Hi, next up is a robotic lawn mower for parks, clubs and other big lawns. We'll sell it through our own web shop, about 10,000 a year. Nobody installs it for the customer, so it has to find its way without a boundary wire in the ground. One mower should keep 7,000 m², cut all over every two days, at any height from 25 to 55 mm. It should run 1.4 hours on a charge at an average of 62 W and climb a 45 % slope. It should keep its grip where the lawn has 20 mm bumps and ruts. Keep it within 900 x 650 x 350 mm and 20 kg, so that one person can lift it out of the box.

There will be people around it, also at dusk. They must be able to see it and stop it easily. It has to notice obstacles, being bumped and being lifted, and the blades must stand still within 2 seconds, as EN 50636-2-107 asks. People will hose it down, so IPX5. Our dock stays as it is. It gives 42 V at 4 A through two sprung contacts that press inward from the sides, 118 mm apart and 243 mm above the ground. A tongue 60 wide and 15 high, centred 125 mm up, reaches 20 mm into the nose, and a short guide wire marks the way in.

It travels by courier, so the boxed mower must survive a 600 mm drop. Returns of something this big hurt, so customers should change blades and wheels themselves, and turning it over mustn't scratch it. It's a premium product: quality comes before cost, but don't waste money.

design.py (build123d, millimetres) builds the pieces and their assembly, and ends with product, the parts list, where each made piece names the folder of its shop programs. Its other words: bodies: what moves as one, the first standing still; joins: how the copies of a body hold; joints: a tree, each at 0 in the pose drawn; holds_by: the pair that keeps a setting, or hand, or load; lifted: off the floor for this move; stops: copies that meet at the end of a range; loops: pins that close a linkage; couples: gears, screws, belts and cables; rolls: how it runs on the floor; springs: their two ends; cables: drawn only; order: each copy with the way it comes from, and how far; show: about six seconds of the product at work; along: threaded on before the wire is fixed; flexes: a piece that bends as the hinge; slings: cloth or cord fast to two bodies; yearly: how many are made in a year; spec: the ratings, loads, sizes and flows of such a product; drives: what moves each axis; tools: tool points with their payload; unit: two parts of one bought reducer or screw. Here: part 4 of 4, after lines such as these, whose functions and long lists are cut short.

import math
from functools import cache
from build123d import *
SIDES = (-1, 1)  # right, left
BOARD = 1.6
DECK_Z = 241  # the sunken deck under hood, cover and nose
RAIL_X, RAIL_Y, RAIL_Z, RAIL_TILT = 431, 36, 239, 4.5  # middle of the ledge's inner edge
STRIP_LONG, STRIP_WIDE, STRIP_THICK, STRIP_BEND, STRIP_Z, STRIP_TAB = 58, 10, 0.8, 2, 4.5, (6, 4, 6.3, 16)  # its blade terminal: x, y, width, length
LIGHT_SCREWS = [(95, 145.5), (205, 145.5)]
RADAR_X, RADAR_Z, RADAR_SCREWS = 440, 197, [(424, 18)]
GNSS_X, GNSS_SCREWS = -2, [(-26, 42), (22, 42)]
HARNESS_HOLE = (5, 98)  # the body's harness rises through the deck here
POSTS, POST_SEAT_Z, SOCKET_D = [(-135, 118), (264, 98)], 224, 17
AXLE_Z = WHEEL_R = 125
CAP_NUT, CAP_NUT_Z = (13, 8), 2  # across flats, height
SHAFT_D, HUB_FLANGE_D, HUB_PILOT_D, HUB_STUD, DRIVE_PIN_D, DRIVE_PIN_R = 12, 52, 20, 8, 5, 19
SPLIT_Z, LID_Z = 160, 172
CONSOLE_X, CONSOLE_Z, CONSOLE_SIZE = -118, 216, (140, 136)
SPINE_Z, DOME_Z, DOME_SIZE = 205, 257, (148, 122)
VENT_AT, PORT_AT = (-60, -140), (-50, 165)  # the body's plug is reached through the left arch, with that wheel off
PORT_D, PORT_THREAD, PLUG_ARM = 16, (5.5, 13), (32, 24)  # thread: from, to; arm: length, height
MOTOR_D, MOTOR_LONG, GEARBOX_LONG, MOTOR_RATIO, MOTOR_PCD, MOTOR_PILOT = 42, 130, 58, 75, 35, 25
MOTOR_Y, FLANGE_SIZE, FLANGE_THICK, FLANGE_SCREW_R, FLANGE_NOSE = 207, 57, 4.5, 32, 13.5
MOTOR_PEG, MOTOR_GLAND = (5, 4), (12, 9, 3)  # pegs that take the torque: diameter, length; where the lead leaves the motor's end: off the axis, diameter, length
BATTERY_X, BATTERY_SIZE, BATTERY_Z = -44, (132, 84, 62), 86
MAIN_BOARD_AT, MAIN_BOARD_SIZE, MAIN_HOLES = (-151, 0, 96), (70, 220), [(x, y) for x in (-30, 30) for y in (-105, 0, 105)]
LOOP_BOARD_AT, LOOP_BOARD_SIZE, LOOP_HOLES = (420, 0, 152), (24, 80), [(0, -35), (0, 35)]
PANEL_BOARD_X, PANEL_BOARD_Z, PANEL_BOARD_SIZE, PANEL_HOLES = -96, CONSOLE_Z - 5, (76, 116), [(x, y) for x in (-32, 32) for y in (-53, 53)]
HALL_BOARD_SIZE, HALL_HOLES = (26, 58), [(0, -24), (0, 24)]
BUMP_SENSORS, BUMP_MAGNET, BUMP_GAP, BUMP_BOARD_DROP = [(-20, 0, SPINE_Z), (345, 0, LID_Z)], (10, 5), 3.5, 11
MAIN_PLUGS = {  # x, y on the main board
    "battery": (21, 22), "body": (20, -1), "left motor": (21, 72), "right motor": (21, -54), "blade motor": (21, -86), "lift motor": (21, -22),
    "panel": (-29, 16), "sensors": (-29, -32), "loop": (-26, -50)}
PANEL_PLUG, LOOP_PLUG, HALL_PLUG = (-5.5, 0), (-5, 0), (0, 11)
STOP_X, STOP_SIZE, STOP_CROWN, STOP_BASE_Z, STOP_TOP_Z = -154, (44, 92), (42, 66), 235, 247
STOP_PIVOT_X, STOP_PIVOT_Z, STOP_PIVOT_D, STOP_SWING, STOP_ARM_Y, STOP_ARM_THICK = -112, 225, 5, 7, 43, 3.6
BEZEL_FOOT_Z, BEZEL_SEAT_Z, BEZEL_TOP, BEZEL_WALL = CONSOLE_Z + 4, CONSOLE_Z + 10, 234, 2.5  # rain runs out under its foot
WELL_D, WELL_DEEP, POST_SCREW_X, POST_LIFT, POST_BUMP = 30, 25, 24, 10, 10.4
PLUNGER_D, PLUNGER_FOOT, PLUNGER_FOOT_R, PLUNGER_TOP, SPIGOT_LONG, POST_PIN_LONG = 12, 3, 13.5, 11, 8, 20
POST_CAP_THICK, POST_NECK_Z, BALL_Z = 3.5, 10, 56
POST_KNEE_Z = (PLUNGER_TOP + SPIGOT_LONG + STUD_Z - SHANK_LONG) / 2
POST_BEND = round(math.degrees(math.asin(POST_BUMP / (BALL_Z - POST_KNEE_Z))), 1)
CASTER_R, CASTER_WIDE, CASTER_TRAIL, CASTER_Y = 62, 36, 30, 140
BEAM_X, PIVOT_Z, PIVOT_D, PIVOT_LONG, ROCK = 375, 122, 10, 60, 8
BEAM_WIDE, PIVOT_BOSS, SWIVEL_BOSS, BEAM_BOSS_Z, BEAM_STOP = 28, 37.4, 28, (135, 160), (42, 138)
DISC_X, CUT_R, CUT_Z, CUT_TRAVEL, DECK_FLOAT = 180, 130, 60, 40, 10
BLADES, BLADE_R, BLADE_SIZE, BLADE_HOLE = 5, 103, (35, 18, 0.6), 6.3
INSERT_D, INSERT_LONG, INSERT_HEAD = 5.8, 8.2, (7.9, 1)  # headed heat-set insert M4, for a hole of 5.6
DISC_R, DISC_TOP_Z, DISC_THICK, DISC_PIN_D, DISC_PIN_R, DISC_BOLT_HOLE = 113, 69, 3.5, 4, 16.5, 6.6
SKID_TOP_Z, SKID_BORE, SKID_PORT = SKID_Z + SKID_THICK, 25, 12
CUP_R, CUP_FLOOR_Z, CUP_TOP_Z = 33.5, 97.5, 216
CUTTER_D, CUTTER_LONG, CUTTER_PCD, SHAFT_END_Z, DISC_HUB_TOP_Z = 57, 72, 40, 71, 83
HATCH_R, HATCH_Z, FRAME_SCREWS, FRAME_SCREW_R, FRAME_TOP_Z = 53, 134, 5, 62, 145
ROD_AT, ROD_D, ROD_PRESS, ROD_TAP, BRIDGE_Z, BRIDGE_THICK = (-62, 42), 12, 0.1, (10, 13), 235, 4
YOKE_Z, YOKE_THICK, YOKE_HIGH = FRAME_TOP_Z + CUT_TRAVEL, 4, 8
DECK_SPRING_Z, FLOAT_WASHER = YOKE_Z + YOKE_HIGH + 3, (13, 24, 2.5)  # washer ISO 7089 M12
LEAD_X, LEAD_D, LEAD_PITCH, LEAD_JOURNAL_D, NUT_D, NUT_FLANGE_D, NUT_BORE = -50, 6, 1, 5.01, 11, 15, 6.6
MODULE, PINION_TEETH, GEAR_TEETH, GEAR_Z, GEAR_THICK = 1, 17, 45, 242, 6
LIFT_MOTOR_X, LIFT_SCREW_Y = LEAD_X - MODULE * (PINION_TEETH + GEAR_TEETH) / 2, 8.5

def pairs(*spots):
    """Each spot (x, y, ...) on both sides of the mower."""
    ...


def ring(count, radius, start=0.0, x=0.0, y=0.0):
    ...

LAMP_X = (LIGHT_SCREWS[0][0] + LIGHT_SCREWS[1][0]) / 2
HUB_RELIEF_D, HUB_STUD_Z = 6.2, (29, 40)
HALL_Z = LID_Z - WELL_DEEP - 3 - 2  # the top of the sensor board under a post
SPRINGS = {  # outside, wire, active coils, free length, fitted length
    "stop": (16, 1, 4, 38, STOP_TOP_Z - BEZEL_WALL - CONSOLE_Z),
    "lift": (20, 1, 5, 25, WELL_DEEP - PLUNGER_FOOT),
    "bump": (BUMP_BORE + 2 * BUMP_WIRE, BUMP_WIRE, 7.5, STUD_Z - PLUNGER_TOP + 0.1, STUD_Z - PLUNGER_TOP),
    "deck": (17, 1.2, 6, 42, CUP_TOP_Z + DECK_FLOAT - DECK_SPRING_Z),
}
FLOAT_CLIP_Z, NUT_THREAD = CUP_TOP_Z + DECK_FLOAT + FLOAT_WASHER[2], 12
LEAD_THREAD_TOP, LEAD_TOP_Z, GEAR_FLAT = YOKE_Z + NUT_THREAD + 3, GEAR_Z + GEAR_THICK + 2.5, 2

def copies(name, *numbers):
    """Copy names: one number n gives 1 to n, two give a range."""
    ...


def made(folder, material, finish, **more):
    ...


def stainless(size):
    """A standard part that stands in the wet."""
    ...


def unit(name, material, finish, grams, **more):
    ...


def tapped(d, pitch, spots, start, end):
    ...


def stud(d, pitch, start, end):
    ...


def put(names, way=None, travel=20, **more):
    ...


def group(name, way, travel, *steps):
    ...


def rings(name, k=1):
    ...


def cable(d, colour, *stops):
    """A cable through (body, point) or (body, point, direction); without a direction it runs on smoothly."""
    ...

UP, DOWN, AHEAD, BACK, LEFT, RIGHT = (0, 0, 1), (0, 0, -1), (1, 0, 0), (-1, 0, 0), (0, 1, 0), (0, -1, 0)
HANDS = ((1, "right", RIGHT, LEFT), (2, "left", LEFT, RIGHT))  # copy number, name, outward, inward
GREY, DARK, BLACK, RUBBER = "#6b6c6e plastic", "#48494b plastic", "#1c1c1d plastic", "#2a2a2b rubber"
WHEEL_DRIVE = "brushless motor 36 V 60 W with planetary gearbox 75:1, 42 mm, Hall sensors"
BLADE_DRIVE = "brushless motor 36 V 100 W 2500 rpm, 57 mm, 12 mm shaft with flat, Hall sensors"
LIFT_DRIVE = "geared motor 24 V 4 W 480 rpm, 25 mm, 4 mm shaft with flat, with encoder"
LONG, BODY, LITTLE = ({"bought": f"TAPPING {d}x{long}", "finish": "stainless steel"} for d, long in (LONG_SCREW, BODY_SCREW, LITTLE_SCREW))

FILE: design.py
def plug(name):
    x, y = MAIN_PLUGS[name]
    return ("chassis", (MAIN_BOARD_AT[0] + x, y, MAIN_BOARD_AT[2] + BOARD + 6), UP)


def route(*points):
    return [("chassis", p) for p in points]


def service_loop(x, y, r, low, high, start, quarters):
    """Spare length in a loose coil, counterclockwise from the angle start, so that a lead stays plugged in with the lid held 200 above the tub."""
    spots = ring(4, r, start, x, y)
    return [("chassis", (*(round(v, 1) for v in spots[k % 4]), round(low + (high - low) * k / quarters, 1))) for k in range(quarters + 1)]


def hall_plug(x, y, z):
    return ("chassis", (x - 6, y, z - BOARD - 3), AHEAD)


def motor_gland(side):
    return ("chassis", (0, side * (MOTOR_Y - MOTOR_LONG - MOTOR_GLAND[2]), AXLE_Z + MOTOR_GLAND[0]), (0, side, 0))


LID_SPLICE, DECK_SPLICE = (-112, -70, 162), (*HARNESS_HOLE, DECK_Z + 9)  # where the lid's and the body's harnesses branch


def wheel_steps(k, hand, out, back):
    first = 4 * k - 3
    return [*group(f"{hand} drive", out, 140, put(f"Motor flange-{k}"), put([f"Wheel gearmotor-{k}", f"Wheel rotor-{k}", f"Wheel shaft-{k}"], back, 40),
                   put(copies("Sealing washer", first, first + 3), out), put(copies("Gearmotor screw", first, first + 3), out),
                   put(rings("Wheel bearing", k), out, 35), put(f"Wheel seal-{k}", out, 30), put(f"Flange O-ring-{k}", back, 135)),
            put(copies("Flange screw", first, first + 3), out),
            *group(f"{hand} hub", out, 25, put(f"Wheel hub-{k}"), put(copies("Wheel dowel", 3 * k - 2, 3 * k), out)), put(f"Cross pin-{k}", AHEAD, 30)]


def tyre_steps(k, hand, out, back):
    return [*group(f"{hand} wheel", out, 80, put(f"Rim-{k}"), put(f"Tread-{k}", back, 40), put(f"Wheel face-{k}", out, 30), put(copies("Catch", 3 * k - 2, 3 * k), out), put(copies("Catch screw", 3 * k - 2, 3 * k), back, 30)),
            *group(f"{hand} cap", out, 20, put(f"Cap nut-{k}"), put(f"Wheel cap-{k}", out))]


def caster_steps(k, hand, *_):
    a, b = 2 * k - 1, 2 * k
    wheel = group(f"{hand} caster wheel", DOWN, 90, put(f"Caster half-{k}"), put(f"Caster cover-{k}", LEFT), put(rings("Caster bearing", a), RIGHT),
                  put(f"Caster sleeve-{k}", LEFT, 35), put(rings("Caster bearing", b), LEFT))
    return [put(rings("Swivel bearing", a), DOWN), put(f"Swivel sleeve-{k}", UP, 25), put(rings("Swivel bearing", b), UP),
            *group(f"{hand} caster", DOWN, 35, put(f"Fork-{k}"), put(f"Stem-{k}", DOWN, 45), *wheel, put([f"Caster spacer-{a}", f"Caster spacer-{b}"], DOWN, 75),
                   put(f"Caster axle-{k}", LEFT, 60), put(f"Axle clip-{k}", BACK)), put(f"Stem clip-{k}", BACK)]


product = {
    "name": "Robotic lawn mower",
    "yearly": 10000,
    "pieces": {
        "Shell": made("shell", "ASA", GREY), "Top cover": made("top_cover", "ASA", "#f9620a plastic"), "Hood": made("hood", "ASA", GREY), "Nose": made("nose", "ASA", DARK),
        "Left skirt": made("left_skirt", "ASA", GREY), "Right skirt": made("right_skirt", "ASA", GREY), "Bumper": made("bumper", "ASA", GREY),
        "Left skirt edging": made("left_skirt_edging", "rubber EPDM", "#38383a rubber"), "Right skirt edging": made("right_skirt_edging", "rubber EPDM", "#38383a rubber"),
        "Left fender edging": made("left_fender_edging", "rubber EPDM", "#38383a rubber"), "Right fender edging": made("right_fender_edging", "rubber EPDM", "#38383a rubber"),
        "Nose edging": made("nose_edging", "rubber EPDM", "#38383a rubber"),
        "Bumper facing": made("facing", "rubber EPDM", "#38383a rubber"), "Rear panel": made("tail", "ASA", GREY), "Dock panel": made("dock_panel", "ASA", GREY),
        "Left light": made("left_light", "PC", "#55595e plastic"), "Right light": made("right_light", "PC", "#55595e plastic"), "Lamp case": made("lamp_case", "PC", "clear"),
        "Rest": made("rest", "rubber EPDM", RUBBER), "Fin rest": made("fin_rest", "rubber EPDM", RUBBER), "Socket": made("socket", "rubber EPDM", RUBBER),
        "Left rail": made("left_rail", "ASA", "#303032 plastic"), "Right rail": made("right_rail", "ASA", "#303032 plastic"), "Charging strip": made("strip", "phosphor bronze", "gold"),
        "Tub": made("tub", "PP-GF30", BLACK), "Lid": made("lid", "PP-GF30", BLACK), "Battery holder": made("battery_holder", "PP-GF30", BLACK),
        "Bezel": made("bezel", "ASA", BLACK), "Keypad": made("keypad", "silicone", "#58595b rubber"), "Stop button": made("stop_button", "ASA", "#ee3a14 plastic"),
        "Motor flange": made("motor_flange", "PA6-GF30", BLACK), "Wheel hub": made("wheel_hub", "stainless steel 303", "stainless steel", threads=stud(HUB_STUD, 1.25, *HUB_STUD_Z[::-1])),
        "Rim": made("rim", "PP-GF30", "#262627 plastic"), "Tread": made("tread", "TPE", "#1d1d1e rubber"), "Wheel face": made("wheel_face", "ASA", "#707174 plastic"),
        "Catch": made("catch", "ASA", "#262627 plastic"), "Wheel cap": made("wheel_cap", "PA6-GF30", "#38383a plastic"),
        "Axle beam": made("beam", "PA6-GF30", BLACK), "Pivot cap": made("pivot_cap", "PA6-GF30", BLACK),
        "Fork": made("fork", "PA6-GF30", BLACK), "Caster half": made("caster_half", "PP", BLACK), "Caster cover": made("caster_cover", "PP", BLACK),
        "Stem": made("stem", "stainless steel 304", "stainless steel"), "Caster axle": made("caster_axle", "stainless steel 304", "stainless steel"),
        "Plunger": made("plunger", "acetal (POM)", "white plastic"), "Post cap": made("post_cap", "PA6-GF30", BLACK), "Post boot": made("post_boot", "rubber EPDM", RUBBER),
        **{f"{name.title()} spring": made(f"{name}_spring", "stainless steel 304", "stainless steel") for name in SPRINGS},
        "Lift frame": made("lift_frame", "PA6-GF30", BLACK), "Bridge": made("bridge", "PA6-GF30", BLACK), "Yoke": made("yoke", "PA6-GF30", "#8a8d90 plastic"),
        "Guide rod": made("guide_rod", "bearing steel 100Cr6", "steel"), "Lead screw": made("lead_screw", "stainless steel 304", "stainless steel", threads=stud(LEAD_D, LEAD_PITCH, FRAME_TOP_Z, LEAD_THREAD_TOP)),
        "Lead nut": made("lead_nut", "brass C360", "brass", threads=tapped(LEAD_D, LEAD_PITCH, [(0, 0)], YOKE_Z, YOKE_Z + NUT_THREAD)),
        "Lift gear": made("gear", "acetal (POM)", "white plastic"), "Pinion": made("pinion", "PA6", "#d8d2c0 plastic"),
        "Motor cup": made("motor_cup", "PA6-GF30", BLACK), "Bellows": made("bellows", "rubber EPDM", RUBBER), "Guard": made("guard", "PP-GF30", BLACK),
        "Disc hub": made("disc_hub", "aluminium 6061-T6", "aluminium"), "Disc": made("disc", "PA6-GF30", BLACK), "Blade": made("blade", "spring steel", "steel"),
        "Blade screw": made("blade_screw", "stainless steel 304", "stainless steel", threads=stud(4, 0.7, 6, 0.7)),
        "Skid hub": made("skid_hub", "PA6-GF30", BLACK), "Skid plate": made("skid_plate", "aluminium 5052-H32", "aluminium"),
        **{f"{name} board": made(f"{name.lower()}_board", "FR4", "green") for name in ("Main", "Panel", "Loop", "Post", "Bump", "Light")},
        "Wheel gearmotor": unit(WHEEL_DRIVE, "steel", "zinc steel", 640, threads=tapped(4, 0.7, ring(4, MOTOR_PCD / 2), 0, -10)),
        "Wheel rotor": unit(WHEEL_DRIVE, "steel", "steel", 120), "Wheel shaft": unit(WHEEL_DRIVE, "stainless steel 304", "stainless steel", 190),
        "Blade motor": unit(BLADE_DRIVE, "steel", "aluminium", 620, threads=tapped(4, 0.7, ring(4, CUTTER_PCD / 2, 45), 0, 9)),
        "Blade rotor": unit(BLADE_DRIVE, "stainless steel 304", "stainless steel", 260, threads=tapped(6, 1, [(0, 0)], SHAFT_END_Z - CUP_FLOOR_Z, SHAFT_END_Z - CUP_FLOOR_Z + 14)),
        "Lift motor": unit(LIFT_DRIVE, "steel", "zinc steel", 94, threads=tapped(3, 0.5, pairs((0, LIFT_SCREW_Y)), 0, -6)), "Lift motor shaft": unit(LIFT_DRIVE, "steel", "steel", 2.3),
        "Battery": unit("lithium-ion battery pack 36 V 4 Ah, 10S2P, with protection board, fuse and thermistor", "ABS", "#2f5fb0 plastic", 1100),
        "Antenna": unit("RTK satellite receiver with antenna, cellular and Bluetooth radio, 12 V 2 W, IP67", "ASA", BLACK, 190),
        "Radar": unit("radar module 60 GHz 12 V 1 W, IP67", "PC", BLACK, 60),
        "Chassis seal": unit("EPDM foam seal strip 4 x 3.5", "foam", "#c8c8c0 rubber", 10), "Battery pad": unit("self-adhesive foam pad 100 x 70 x 3", "foam", RUBBER, 3),
        "Port": unit("panel socket M16, 14 poles 3 A, keyed, IP67, with O-ring", "brass C360", "chrome", 20, threads=[*stud(PORT_D, 1.5, 0, -8), *stud(PORT_D, 0.75, *PORT_THREAD[::-1])]),
        "Body plug": unit("angled plug M16, 14 poles 3 A, keyed, IP67", "TPU", BLACK, 22, threads=tapped(PORT_D, 0.75, [(0, 0)], *PORT_THREAD)),
        **{f"{name} nut": unit(f"lock nut M{d}x1.5", "PA6", BLACK, 1, threads=tapped(d, 1.5, [(0, 0)], 0, 3)) for name, d in (("Port", PORT_D), ("Vent", 12))},
        "Lamp potting": unit("soft polyurethane potting resin", "TPU", BLACK, 4), "Post pin": unit("grooved pin ISO 8741 8x20, stainless", "stainless steel 303", "stainless steel", 8),
        "Vent": unit("pressure vent M12x1.5 with PTFE membrane and O-ring", "PA6", BLACK, 2, threads=stud(12, 1.5, 0, -8)),
        "Cover grommet": unit("rubber grommet 5 x 9 x 3.5", "rubber EPDM", RUBBER, 1), "Pivot bush": unit("flanged plain bush 10 x 12 x 12", "acetal (POM)", "white plastic", 1),
        "Ball stud": unit("ball stud DIN 71803 B13, stainless", "stainless steel 304", "stainless steel", 17), "Caster spacer": unit("spacer ring 8 x 12 x 2.6", "acetal (POM)", BLACK, 0.3),
        "Swivel sleeve": unit("spacer sleeve 8 x 11 x 11", "aluminium 6061-T6", "aluminium", 1.3), "Caster sleeve": unit("spacer sleeve 8 x 11 x 22", "aluminium 6061-T6", "aluminium", 2.6),
        "Wheel seal": unit("shaft seal 12 x 21 x 4 NBR", "rubber NBR", RUBBER, 2), "Blade seal": unit("shaft seal 12 x 22 x 5 NBR", "rubber NBR", RUBBER, 3),
        "Ball bush": unit("linear ball bush LM12UU", "bearing steel 100Cr6", "steel", 42),
        "Sealing washer": unit("bonded seal M4, 4.1 x 7.2 x 1, stainless steel ring with NBR lip", "stainless steel 304", "stainless steel", 0.2), "Disc washer": unit("conical spring washer DIN 6796 M6, stainless", "stainless steel 304", "stainless steel", 2),
        "Flange O-ring": {"bought": "ORING 47x2"}, "Post O-ring": {"bought": "ORING 32x1.5"}, "Stop magnet": {"bought": "MAGNET 6x4"}, "Post magnet": {"bought": "MAGNET 8x5"}, "Bump magnet": {"bought": "MAGNET 10x5"},
        **{f"Wheel bearing {part}": {"bought": "BEARING 6801"} for part in ("outer", "inner")},
        **{f"{name} bearing {part}": unit(f"sealed ball bearing {size}-2RS", "stainless steel 420", "stainless steel", grams * share)
           for name, size, grams in (("Swivel", 608, 12), ("Caster", 608, 12), ("Skid", 6001, 20), ("Lead", 625, 5)) for part, share in (("outer", 0.75), ("inner", 0.25))},
        "Pivot pin": stainless("ISO2338 10x60"), "Cross pin": stainless("ISO2338 4x24"), "Wheel dowel": stainless("ISO2338 5x10"), "Disc dowel": stainless("ISO2338 4x8"),
        "Cap nut": unit("all-metal lock nut ISO 7042 M8, stainless", "stainless steel 304", "stainless steel", 6, threads=tapped(HUB_STUD, 1.25, [(0, 0)], CAP_NUT_Z, CAP_NUT_Z + CAP_NUT[1])),
        "Blade insert": unit("headed heat-set insert M4, 6.3 x 8.2, brass", "brass C360", "brass", 1.3, threads=tapped(4, 0.7, [(0, 0)], 0, INSERT_LONG + INSERT_HEAD[1])),
        "Stem clip": stainless("DIN6799 7"), "Axle clip": stainless("DIN6799 7"), "Gear clip": {"bought": "DIN6799 4"}, "Float clip": {"bought": "DIN6799 9"},
        # These machine screws, and the blade screws, are bought or finished with a locking patch, which their names can't say
        "Gearmotor screw": stainless("ISO4762 M4x12"), "Rod screw": {"bought": "ISO4762 M4x12"}, "Guard screw": stainless("ISO4762 M4x16"),
        "Lift motor screw": {"bought": "ISO7045 M3x8"}, "Set screw": stainless("ISO4026 M4x6"), "Float washer": {"bought": "ISO7089 M12"}, "Disc bolt": stainless("ISO7380 M6x30"),
        **{f"{name} screw": LONG for name in ("Chassis", "Flange", "Holder", "Pivot", "Frame", "Light")},
        **{f"{name} screw": BODY for name in ("Skirt", "Bumper", "Rear panel", "Hood", "Nose", "Dock panel", "Sensor")},
        **{f"{name} screw": LITTLE for name in ("Catch", "Board", "Lid board", "Bezel", "Post", "Skid", "Rail")},
    },
    "bodies": {
        "chassis": ["Tub-1"],
        **{f"{hand} wheel": [*(f"{name}-{k}" for name in ("Wheel shaft", "Wheel bearing inner", "Wheel hub", "Cross pin", "Rim", "Tread", "Wheel face", "Wheel cap", "Cap nut")),
                             *(copy for name in ("Wheel dowel", "Catch", "Catch screw") for copy in copies(name, 3 * k - 2, 3 * k))] for k, hand, *_ in HANDS},
        **{f"{hand} rotor": [f"Wheel rotor-{k}"] for k, hand, *_ in HANDS},
        "front axle": ["Axle beam-1", *copies("Pivot bush", 2), *copies("Swivel bearing outer", 4)],
        **{f"{hand} fork": [*(f"{name}-{k}" for name in ("Fork", "Stem", "Stem clip", "Swivel sleeve", "Caster axle", "Axle clip", "Caster sleeve")),
                            *(copy for name in ("Swivel bearing inner", "Caster bearing inner", "Caster spacer") for copy in copies(name, 2 * k - 1, 2 * k))] for k, hand, *_ in HANDS},
        **{f"{hand} caster": [f"Caster half-{k}", f"Caster cover-{k}", *copies("Caster bearing outer", 2 * k - 1, 2 * k)] for k, hand, *_ in HANDS},
        "pinion": ["Lift motor shaft-1", "Pinion-1"],
        "lead screw": ["Lead screw-1", "Lift gear-1", "Gear clip-1", "Lead bearing inner-1"],
        "yoke": ["Yoke-1", "Lead nut-1", "Float washer-1", "Float clip-1", "Deck spring-1"],
        "deck": ["Motor cup-1", *copies("Ball bush", 4), "Blade motor-1", "Guard-1", "Blade seal-1", *copies("Sealing washer", 9, 12), *copies("Guard screw", 4)],
        "disc": ["Blade rotor-1", "Disc hub-1", "Set screw-1", "Disc-1", "Skid bearing inner-1", "Disc washer-1", "Disc bolt-1", *copies("Disc dowel", 3), *copies("Blade insert", BLADES), *copies("Blade screw", BLADES)],
        **{f"blade {k}": [f"Blade-{k}"] for k in range(1, BLADES + 1)},
        "skid plate": ["Skid hub-1", "Skid plate-1", "Skid bearing outer-1", *copies("Skid screw", 3)],
        "stop button": ["Stop button-1", *copies("Stop magnet", 2)],
        "plungers": [*copies("Plunger", 4), *copies("Post magnet", 4), *copies("Post pin", 4), *copies("Bump spring", 4)],
        **{f"post {k}": [f"Ball stud-{k}"] for k in range(1, 5)},
        "body": [*(f"{name}-1" for name in ("Shell", "Top cover", "Hood", "Nose", "Left skirt", "Right skirt", "Bumper", "Bumper facing", "Rear panel", "Dock panel", "Left light", "Right light",
                                            "Fin rest", "Left rail", "Right rail", "Antenna", "Radar",
                                            "Left skirt edging", "Right skirt edging", "Left fender edging", "Right fender edging", "Nose edging")),
                 *(copy for name, count in (("Rest", 2), ("Socket", 4), ("Charging strip", 2), ("Bump magnet", 2), ("Lamp case", 2), ("Light board", 2), ("Lamp potting", 2), ("Cover grommet", 8), ("Skirt screw", 6), ("Bumper screw", 4),
                                            ("Rear panel screw", 6), ("Light screw", 4), ("Hood screw", 4), ("Nose screw", 4), ("Dock panel screw", 2), ("Rail screw", 4), ("Sensor screw", 6)) for copy in copies(name, count))],
    },
    "joins": [
        *([f"{a}-{k}", f"{b}-{k}", "press"] for k in (1, 2) for a, b in (("Wheel bearing outer", "Motor flange"), ("Wheel seal", "Motor flange"), ("Cross pin", "Wheel hub"), ("Stem", "Fork"))),
        *([f"Wheel bearing inner-{k}", f"Wheel shaft-{k}", "glue"] for k in (1, 2)),
        *([f"Wheel dowel-{k + 1}", f"Wheel hub-{k // 3 + 1}", "press"] for k in range(6)),
        *([f"{a}-{k}", f"{b}-{k}", "press"] for k in range(1, 5) for a, b in (("Post magnet", "Plunger"), ("Bump spring", "Post pin"), ("Ball stud", "Bump spring"))),
        *([f"Caster bearing outer-{2 * k + n}", f"Caster {name}-{k}", "press"] for k in (1, 2) for n, name in ((-1, "half"), (0, "cover"))),
        *([f"Caster half-{k}", f"Caster cover-{k}", "weld"] for k in (1, 2)), *([f"Lamp potting-{k}", f"{name}-{k}", "glue"] for k in (1, 2) for name in ("Lamp case", "Light board")),
        *([copy, host, "press"] for name, count, host in (("Swivel bearing outer", 4, "Axle beam-1"), ("Pivot bush", 2, "Axle beam-1"), ("Guide rod", 2, "Tub-1"),
                                                          ("Disc dowel", 3, "Disc hub-1"), ("Blade insert", BLADES, "Disc-1"), ("Socket", 4, "Shell-1"), ("Rest", 2, "Shell-1"),
                                                          ("Cover grommet", 8, "Shell-1"), ("Cover grommet", 8, "Top cover-1")) for copy in copies(name, count)),
        ["Lead bearing outer-1", "Bridge-1", "press"], ["Lead bearing inner-1", "Lead screw-1", "press"], ["Pinion-1", "Lift motor shaft-1", "press"], ["Lead nut-1", "Yoke-1", "press"],
        ["Blade seal-1", "Guard-1", "press"], ["Skid bearing outer-1", "Skid hub-1", "press"],
        ["Left skirt edging-1", "Left skirt-1", "glue"], ["Right skirt edging-1", "Right skirt-1", "glue"],
        ["Left fender edging-1", "Shell-1", "glue"], ["Right fender edging-1", "Shell-1", "glue"], ["Nose edging-1", "Nose-1", "glue"],
        ["Fin rest-1", "Top cover-1", "press"], ["Bumper facing-1", "Bumper-1", "glue"], ["Battery pad-1", "Battery-1", "glue"],
        *([copy, "Stop button-1", "glue"] for copy in copies("Stop magnet", 2)), *([f"{a}-{k}", f"{b}-{k}", "overmould"] for k in (1, 2) for a, b in (("Tread", "Rim"), ("Wheel cap", "Cap nut"))),
        *([copy, "Shell-1", "glue"] for copy in copies("Bump magnet", 2)), *([copy, "Motor cup-1", "glue"] for copy in copies("Ball bush", 4)),
        *([f"Plunger-{k}", f"Post pin-{k}", "overmould"] for k in range(1, 5)),
        ["Right rail-1", "Charging strip-1", "overmould"], ["Left rail-1", "Charging strip-2", "overmould"],
    ],
    "joints": [
        *({"name": f"{hand} {part}", "type": "hinge", "on": "chassis", "moves": f"{hand} {part}", "at": [0, out[1] * MOTOR_Y, AXLE_Z], "axis": LEFT} for _, hand, out, _ in HANDS for part in ("wheel", "rotor")),
        {"name": "front axle", "type": "hinge", "on": "chassis", "moves": "front axle", "at": [BEAM_X, 0, PIVOT_Z], "axis": AHEAD, "range": [-ROCK, ROCK], "holds_by": "load", "lifted": True},
        *({"name": f"{hand} swivel", "type": "hinge", "on": "front axle", "moves": f"{hand} fork", "at": [BEAM_X, out[1] * CASTER_Y, BEAM_BOSS_Z[0]], "axis": UP} for _, hand, out, _ in HANDS),
        *({"name": f"{hand} caster", "type": "hinge", "on": f"{hand} fork", "moves": f"{hand} caster", "at": [BEAM_X - CASTER_TRAIL, out[1] * CASTER_Y, CASTER_R], "axis": LEFT} for _, hand, out, _ in HANDS),
        {"name": "cutting height", "type": "slide", "on": "chassis", "moves": "yoke", "at": [DISC_X + LEAD_X, 0, YOKE_Z], "axis": UP, "range": [-CUT_TRAVEL, 0]},
        {"name": "lead screw", "type": "hinge", "on": "chassis", "moves": "lead screw", "at": [DISC_X + LEAD_X, 0, GEAR_Z], "axis": UP},
        {"name": "lift motor", "type": "hinge", "on": "chassis", "moves": "pinion", "at": [DISC_X + LIFT_MOTOR_X, 0, GEAR_Z], "axis": UP},
        {"name": "deck float", "type": "slide", "on": "yoke", "moves": "deck", "at": [DISC_X + ROD_AT[0], 0, CUP_TOP_Z], "axis": UP, "range": [0, DECK_FLOAT]},
        {"name": "disc", "type": "hinge", "on": "deck", "moves": "disc", "at": [DISC_X, 0, DISC_TOP_Z], "axis": UP},
        *({"name": f"blade {k + 1}", "type": "hinge", "on": "disc", "moves": f"blade {k + 1}", "at": [*p, CUT_Z], "axis": UP} for k, p in enumerate(ring(BLADES, BLADE_R, 0, DISC_X))),
        {"name": "skid plate", "type": "hinge", "on": "disc", "moves": "skid plate", "at": [DISC_X, 0, SKID_TOP_Z], "axis": UP},
        {"name": "stop", "type": "hinge", "on": "chassis", "moves": "stop button", "at": [STOP_PIVOT_X, 0, STOP_PIVOT_Z], "axis": RIGHT, "range": [0, STOP_SWING]},
        {"name": "body lift", "type": "slide", "on": "chassis", "moves": "plungers", "at": [*POSTS[0], LID_Z], "axis": UP, "range": [0, POST_LIFT]},
        # The springs bend every way, and the body floats as far sideways as fore and aft; only fore and aft is a joint
        *({"name": f"post {k + 1}" if k else "body bump", "type": "hinge", "on": "plungers", "moves": f"post {k + 1}", "at": [*p, LID_Z + POST_KNEE_Z], "axis": LEFT,
           "range": [-POST_BEND, POST_BEND], "flexes": f"Bump spring-{k + 1}"} for k, p in enumerate(pairs(*POSTS))),
        {"name": "socket", "type": "ball", "on": "post 1", "moves": "body", "at": [*pairs(*POSTS)[0], LID_Z + BALL_Z], "axis": UP, "range": [-POST_BEND, POST_BEND]},
    ],
    "loops": [{"between": [f"post {k + 1}", "body"], "type": "ball", "at": [*p, LID_Z + BALL_Z], "axis": UP} for k, p in enumerate(pairs(*POSTS)) if k],
    "stops": [
        *({"joint": "front axle", "at": way * ROCK, "between": ["Axle beam-1", "Tub-1"]} for way in SIDES),
        {"joint": "cutting height", "at": -CUT_TRAVEL, "between": ["Yoke-1", "Lift frame-1"]}, {"joint": "cutting height", "at": 0, "between": ["Lead nut-1", "Bridge-1"]},
        {"joint": "deck float", "at": 0, "between": ["Motor cup-1", "Yoke-1"]}, {"joint": "deck float", "at": DECK_FLOAT, "between": ["Motor cup-1", "Float washer-1"]},
        *({"joint": "stop", "at": angle, "between": ["Stop button-1", "Lid-1"]} for angle in (0, STOP_SWING)),
        *({"joint": "body bump", "at": way * POST_BEND, "between": ["Shell-1", "Lid-1"]} for way in SIDES),
        {"joint": "body lift", "at": 0, "between": ["Plunger-1", "Lid-1"]}, {"joint": "body lift", "at": POST_LIFT, "between": ["Plunger-1", "Post cap-1"]},
    ],
    "couples": [
        *({"follows": f"{hand} rotor", "drive": f"{hand} wheel", "ratio": MOTOR_RATIO, "between": [f"Wheel rotor-{k}", f"Wheel shaft-{k}"], "unit": True} for k, hand, *_ in HANDS),
        {"follows": "lead screw", "drive": "cutting height", "ratio": -360 / LEAD_PITCH, "between": ["Lead screw-1", "Lead nut-1"]},
        {"follows": "lift motor", "drive": "lead screw", "ratio": -GEAR_TEETH / PINION_TEETH, "between": ["Pinion-1", "Lift gear-1"]},
    ],

    "drives": [
        *({"joint": f"{hand} wheel", "by": [f"Wheel gearmotor-{k}", f"Wheel rotor-{k}"], "rated": 7, "peak": 15, "speed": 300} for k, hand, *_ in HANDS),
        {"joint": "disc", "by": ["Blade motor-1", "Blade rotor-1"], "rated": 0.35, "peak": 0.7, "speed": 15000},
        {"joint": "cutting height", "by": ["Lift motor-1", "Lift motor shaft-1"], "rated": 100, "peak": 200, "speed": 3},
    ],
    "tools": [{"on": "Disc-1", "at": [DISC_X, 0, CUT_Z], "payload_kg": 0}],
    "rolls": {"along": AHEAD, "wheels": [*([f"{hand} wheel", f"Tread-{k}"] for k, hand, *_ in HANDS), *([f"{hand} caster", f"Caster half-{k}", f"Caster cover-{k}"] for k, hand, *_ in HANDS)]},
    "springs": [
        {"copy": "Stop spring-1", "from": ["chassis", [STOP_X, 0, CONSOLE_Z]], "to": ["stop button", [STOP_X, 0, STOP_TOP_Z - BEZEL_WALL]]},
        {"copy": "Deck spring-1", "from": ["deck", [DISC_X + LEAD_X, 0, DECK_SPRING_Z]], "to": ["yoke", [DISC_X + LEAD_X, 0, CUP_TOP_Z + DECK_FLOAT]]},
        *({"copy": f"Lift spring-{k + 1}", "from": ["plungers", [*p, LID_Z - WELL_DEEP + PLUNGER_FOOT]], "to": ["chassis", [*p, LID_Z]]} for k, p in enumerate(pairs(*POSTS))),
    ],
    # Rubber bellows, clamped or stretched on at both ends; they fold like slings but stop nothing
    "slings": [["Bellows-1", "chassis", "deck"], *([f"Post boot-{k}", "chassis", f"post {k}"] for k in range(1, 5))],
    # Rails: 36 V, 14 A at most, from the battery through the main fuse. The motor rail lies behind the stop switch, which is open until START has set both stop latches and the controller asks for it;
    # either Hall channel of the stop button, a broken lead or a reset clears its latch. 12 V 1 A (gate drive; antenna and radar, and lights, behind a fuse each), 5 V 0.3 A (Hall sensors) and 3.3 V 0.2 A (controller)
    # come from converters on the main board, which the power key or the dock starts and the controller holds on; switched off, the mower draws 0.2 mA.
    # 42 V 4 A come from the dock through the two strips, the charge switch and a diode. The controller measures the pack's voltage and temperature, the dock's voltage and the charging current.
    # Wheel motors (1.7 A rated, 3.6 A peak) and blade motor (2.8 A, 5.6 A): a three-phase stage with a shunt each on the motor rail, one cable each for phases and Hall sensors; they brake electrically.
    # Lift motor (24 V by pulsing, 0.3 A peak): a bridge on the motor rail that limits the current, one cable with its encoder; it homes against its upper stop.
    # Keys, lamps and stop channels: the panel board's cable. Lift and bump: the lid's harness to four post boards and two bump boards. Tilt: the inertial unit on the main board. Wire pickup: the loop board's cable.
    # Antenna, radar, lights and strips: the body's harness, through one plug on the lid, so that the body comes off with the chassis shut.
    "cables": [
        cable(5, "red", plug("battery"), ("chassis", (BATTERY_X - BATTERY_SIZE[0] / 2, MAIN_PLUGS["battery"][1], 128), AHEAD)),
        *(cable(5, "yellow", plug(f"{hand} motor"), ("chassis", (-104, out[1] * 70, 132), AHEAD), *route((-52, out[1] * 63, 136)), ("chassis", (-15, out[1] * 59, 137), AHEAD), motor_gland(out[1])) for _, hand, out, _ in HANDS),
        cable(5, "yellow", plug("blade motor"), *route((-104, -86, 130), (-40, -78, 156), (60, -84, 156), (140, -90, 154), (190, -56, 151)), ("deck", (202, -46, 212), UP),
              ("deck", (188, -12, 226), DOWN), ("deck", (DISC_X + 6, -8, CUP_FLOOR_Z + CUTTER_LONG), DOWN)),
        cable(4, "red", plug("lift motor"), *route((-124, -20, 150), (-95, -14, 178), (30, -8, 176), (72, 0, 162)), ("chassis", (DISC_X + LIFT_MOTOR_X, 0, BRIDGE_Z - 52), UP)),
        cable(4, "blue", plug("loop"), *route((-160, -20, 124), (-146, 40, 124), (-105, 74, 148), (-40, 78, 160), (60, 78, 160), (215, 68, 160), (285, 44, 156), (345, 39, 152), (392, 12, 157)),
              ("chassis", (LOOP_BOARD_AT[0] + LOOP_PLUG[0] - 4, 0, LOOP_BOARD_AT[2] + BOARD + 3), AHEAD)),
        cable(4, "grey", plug("panel"), *route((-178, 16, 140)), *service_loop(-150, 0, 27, 166, 186, 180, 5), ("chassis", (-118, -14, 186)),
              ("chassis", (PANEL_BOARD_X + PANEL_PLUG[0], 0, PANEL_BOARD_Z - BOARD - 6), UP)),
        cable(5, "grey", plug("sensors"), *service_loop(-152, -54, 24, 134, 158, 180, 5), ("chassis", LID_SPLICE, AHEAD)),
        cable(4, "grey", ("chassis", LID_SPLICE, AHEAD), *route((-80, -40, 164), (-56, 6, 184)), hall_plug(BUMP_SENSORS[0][0], HALL_PLUG[1], SPINE_Z - BUMP_BOARD_DROP)),
        cable(4, "grey", ("chassis", LID_SPLICE, AHEAD), *route((60, -74, 164), (215, -70, 163), (296, -20, 156)), hall_plug(BUMP_SENSORS[1][0], HALL_PLUG[1], LID_Z - BUMP_BOARD_DROP)),
        *(lead for side in SIDES for lead in (
            cable(4, "grey", ("chassis", LID_SPLICE, BACK), *route((-150, side * 66, 163), (-176, side * 92, 148)), hall_plug(POSTS[0][0], side * (POSTS[0][1] - HALL_PLUG[1]), HALL_Z)),
            cable(4, "grey", ("chassis", LID_SPLICE, AHEAD), *route((-76, side * 84, 164), (50, side * 112, 162), (200, side * 104, 150)), hall_plug(POSTS[1][0], side * (POSTS[1][1] - HALL_PLUG[1]), HALL_Z)))),
        cable(7, "black", plug("body"), *service_loop(-152, 44, 26, 132, 156, 0, 4), *route((-112, 80, 152), (-82, 140, 132)), ("chassis", (*PORT_AT, LID_Z - 8), UP)),
        cable(7, "black", ("chassis", (PORT_AT[0] + PLUG_ARM[0], PORT_AT[1], LID_Z + PLUG_ARM[1]), AHEAD), ("body", (60, 135, 200), RIGHT), ("body", (32, 100, 206), BACK), ("body", (*HARNESS_HOLE, DECK_Z - 4), UP), ("body", DECK_SPLICE, UP)),
        cable(4, "black", ("body", DECK_SPLICE, UP), ("body", (4, 80, DECK_Z + 23), RIGHT), ("body", (GNSS_X, 34, DECK_Z + 13), RIGHT)),
        cable(4, "black", ("body", DECK_SPLICE, UP), ("body", (28, 92, DECK_Z + 22), AHEAD), ("body", (90, 82, DECK_Z + 6)), ("body", (160, 79, DECK_Z + 5)), ("body", (232, 52, DECK_Z + 7)), ("body", (300, 20, 224)),
              ("body", (RADAR_X - 4, 0, RADAR_Z + 18), AHEAD)),
        *(lead for side in SIDES for way in [[("body", DECK_SPLICE, UP), *([("body", (24, 70, DECK_Z + 18)), ("body", (36, 0, DECK_Z + 5)), ("body", (34, -70, DECK_Z + 5))] if side < 0 else [("body", (24, 98, DECK_Z + 20), AHEAD)]),
                                          ("body", (70, side * 92, DECK_Z + 6))]] for lead in (
            cable(3, "black", *way, ("body", (126, side * 96, DECK_Z + 4)), ("body", (LAMP_X, side * 124, DECK_Z + 1.8), (0, side, 0)), ("body", (LAMP_X, side * (LIGHT_SCREWS[0][1] - 5), DECK_Z + 1.8), (0, side, 0))),
            cable(3, ("black", "red")[side > 0], *way, ("body", (150, side * 86, DECK_Z + 5)), ("body", (232, side * 62, DECK_Z + 6)), ("body", (300, side * 46, 222)), ("body", (410, side * 40, 206)),
                  ("body", (RAIL_X + STRIP_TAB[0] - 1, side * (RAIL_Y + STRIP_TAB[1]), RAIL_Z - 12), UP)))),
    ],
    "order": [
        put("Tub-1"), *(step for hand in HANDS for step in wheel_steps(*hand)),
        put("Bellows-1", UP, 75), put("Lift frame-1", UP, 30), put(copies("Frame screw", FRAME_SCREWS), UP, 40), put(copies("Guide rod", 2), UP, 60),
        *group("yoke", UP, 100, put("Yoke-1"), put("Lead nut-1", DOWN, 55), put("Lead screw-1", UP, 100)),
        *group("cup", UP, 165, put("Motor cup-1"), put(copies("Ball bush", 2), DOWN, 110), put(copies("Ball bush", 3, 4), UP, 35)),
        put("Deck spring-1", UP, 60), put("Float washer-1", UP, 30), put("Float clip-1", BACK), put(["Blade motor-1", "Blade rotor-1"], UP, 180),
        *group("guard", DOWN, 40, put("Guard-1"), put("Blade seal-1", DOWN)), put(copies("Sealing washer", 9, 12), DOWN), put(copies("Guard screw", 4), DOWN, 30),
        *group("bridge", UP, 70, put("Bridge-1"), put(rings("Lead bearing"), UP), put(["Lift motor-1", "Lift motor shaft-1"], DOWN), put(copies("Lift motor screw", 2), UP), put("Pinion-1", UP)),
        put(copies("Rod screw", 2), UP), put("Lift gear-1", UP), put("Gear clip-1", BACK),
        put("Battery-1", UP, 80), put("Battery pad-1", UP), put("Battery holder-1", UP, 70), put(copies("Holder screw", 4), UP, 80),
        put(["Main board-1", "Loop board-1"], UP, 70), put(copies("Board screw", len(MAIN_HOLES) + len(LOOP_HOLES)), UP, 75), put("Chassis seal-1", UP),
        *group("lid", UP, 100, put("Lid-1"), put(["Port-1", "Vent-1"], UP), put(["Port nut-1", "Vent nut-1"], DOWN), put(["Panel board-1", *copies("Post board", 4), *copies("Bump board", 2)], DOWN, 80),
               put(copies("Lid board screw", len(PANEL_HOLES) + 6 * len(HALL_HOLES)), DOWN, 80), put(["Keypad-1", "Stop spring-1"], UP), *group("stop button", UP, 25, put("Stop button-1"), put(copies("Stop magnet", 2), UP)),
               put("Bezel-1", UP, 30), put(copies("Bezel screw", 4), UP),
               *(step for k in range(1, 5) for step in group(f"plunger {k}", UP, 30, put(f"Post pin-{k}"), put(f"Plunger-{k}", DOWN), put(f"Post magnet-{k}", DOWN))),
               put(copies("Lift spring", 4), UP, 45), put(copies("Post O-ring", 4), UP, 25), put(copies("Post cap", 4), UP, 40), put(copies("Post screw", 8), UP),
               put(copies("Bump spring", 4), UP), put(copies("Ball stud", 4), UP), put(copies("Post boot", 4), UP, 65)),
        put(copies("Chassis screw", 14), UP),
        *group("front axle", DOWN, 60, put("Axle beam-1"), put("Pivot bush-1", BACK), put("Pivot bush-2", AHEAD), put("Pivot pin-1", AHEAD, 55), *(step for hand in HANDS for step in caster_steps(*hand))),
        put(copies("Pivot cap", 2), DOWN), put(copies("Pivot screw", 4), DOWN, 25),
        *group("disc hub", DOWN, 30, put("Disc hub-1"), put(copies("Disc dowel", 3), DOWN), put("Set screw-1", AHEAD)),
        *group("disc", DOWN, 20, put("Disc-1"), put(copies("Blade insert", BLADES), UP), put(copies("Blade", BLADES), DOWN), put(copies("Blade screw", BLADES), DOWN)),
        *group("skid plate", DOWN, 20, put("Skid hub-1"), put(rings("Skid bearing"), DOWN), put("Skid plate-1", DOWN), put(copies("Skid screw", 3), DOWN)),
        put("Disc washer-1", DOWN), put("Disc bolt-1", DOWN, 40),
        *group("body", UP, 230, put("Shell-1"), put([*copies("Socket", 4), *copies("Bump magnet", 2)], DOWN, 60), put([*copies("Rest", 2), *copies("Cover grommet", 8), "Antenna-1", "Radar-1", "Left fender edging-1", "Right fender edging-1"], UP, 40),
               *(step for k, hand, *_ in HANDS for step in group(f"{hand} lamp", UP, 45, put(f"Lamp case-{k}"), put(f"Light board-{k}", DOWN), put(f"Lamp potting-{k}", in_place="poured"))),
               put(copies("Sensor screw", 6), UP, 45), put(["Left light-1", "Right light-1"], UP, 45), put(copies("Light screw", 4), DOWN, 90), put("Dock panel-1", AHEAD, 60), put(copies("Dock panel screw", 2), DOWN, 90),
               *group("nose", UP, 50, put("Nose-1"), put("Nose edging-1", UP), *(step for k, hand, *_ in HANDS for step in group(f"{hand} rail", UP, 20, put(f"Charging strip-{k}"), put(f"{hand.title()} rail-1", UP))), put(copies("Rail screw", 4), DOWN, 65)),
               put(copies("Nose screw", 4), DOWN, 90), *group("top cover", UP, 45, put("Top cover-1"), put("Fin rest-1", UP, 30)), put("Hood-1", UP, 50), put(copies("Hood screw", 4), DOWN, 70),
               put("Rear panel-1", BACK, 60), put(copies("Rear panel screw", 6), DOWN, 170),
               put(["Left skirt-1", "Right skirt-1"], DOWN, 110), put(copies("Skirt screw", 6), DOWN, 200),
               put("Left skirt edging-1", LEFT), put("Right skirt edging-1", RIGHT),
               *group("bumper", DOWN, 90, put("Bumper-1"), put("Bumper facing-1", AHEAD, 110)), put(copies("Bumper screw", 4), DOWN, 130)),
        put("Body plug-1", path=[[0, 0, 12], [0, 150, 0]]), *(step for hand in HANDS for step in tyre_steps(*hand)),
    ],
    "show": [
        {"move": {"cutting height": -30, "disc": -720}, "seconds": 1.2},
        {"move": {"roll": 600, "disc": -3600, "skid plate": 2400}, "seconds": 2, "steady": True},
        {"move": {"body bump": -POST_BEND, "deck float": 8, "disc": -4320}, "seconds": 0.5},
        {"move": {"body bump": 0, "deck float": 0, "left swivel": 180, "right swivel": -180, "roll": 540, "disc": -5040}, "seconds": 0.7},
        {"move": {"roll": 200, "disc": -6480}, "seconds": 1.2, "steady": True},
        {"move": {"stop": STOP_SWING, "cutting height": 0}, "seconds": 0.8},
    ],
    "spec": {"size": [780, 595, 310], "grams": 16700, "volts": 36, "watts": 62, "run_hours": 1.4, "ip": 45},
}
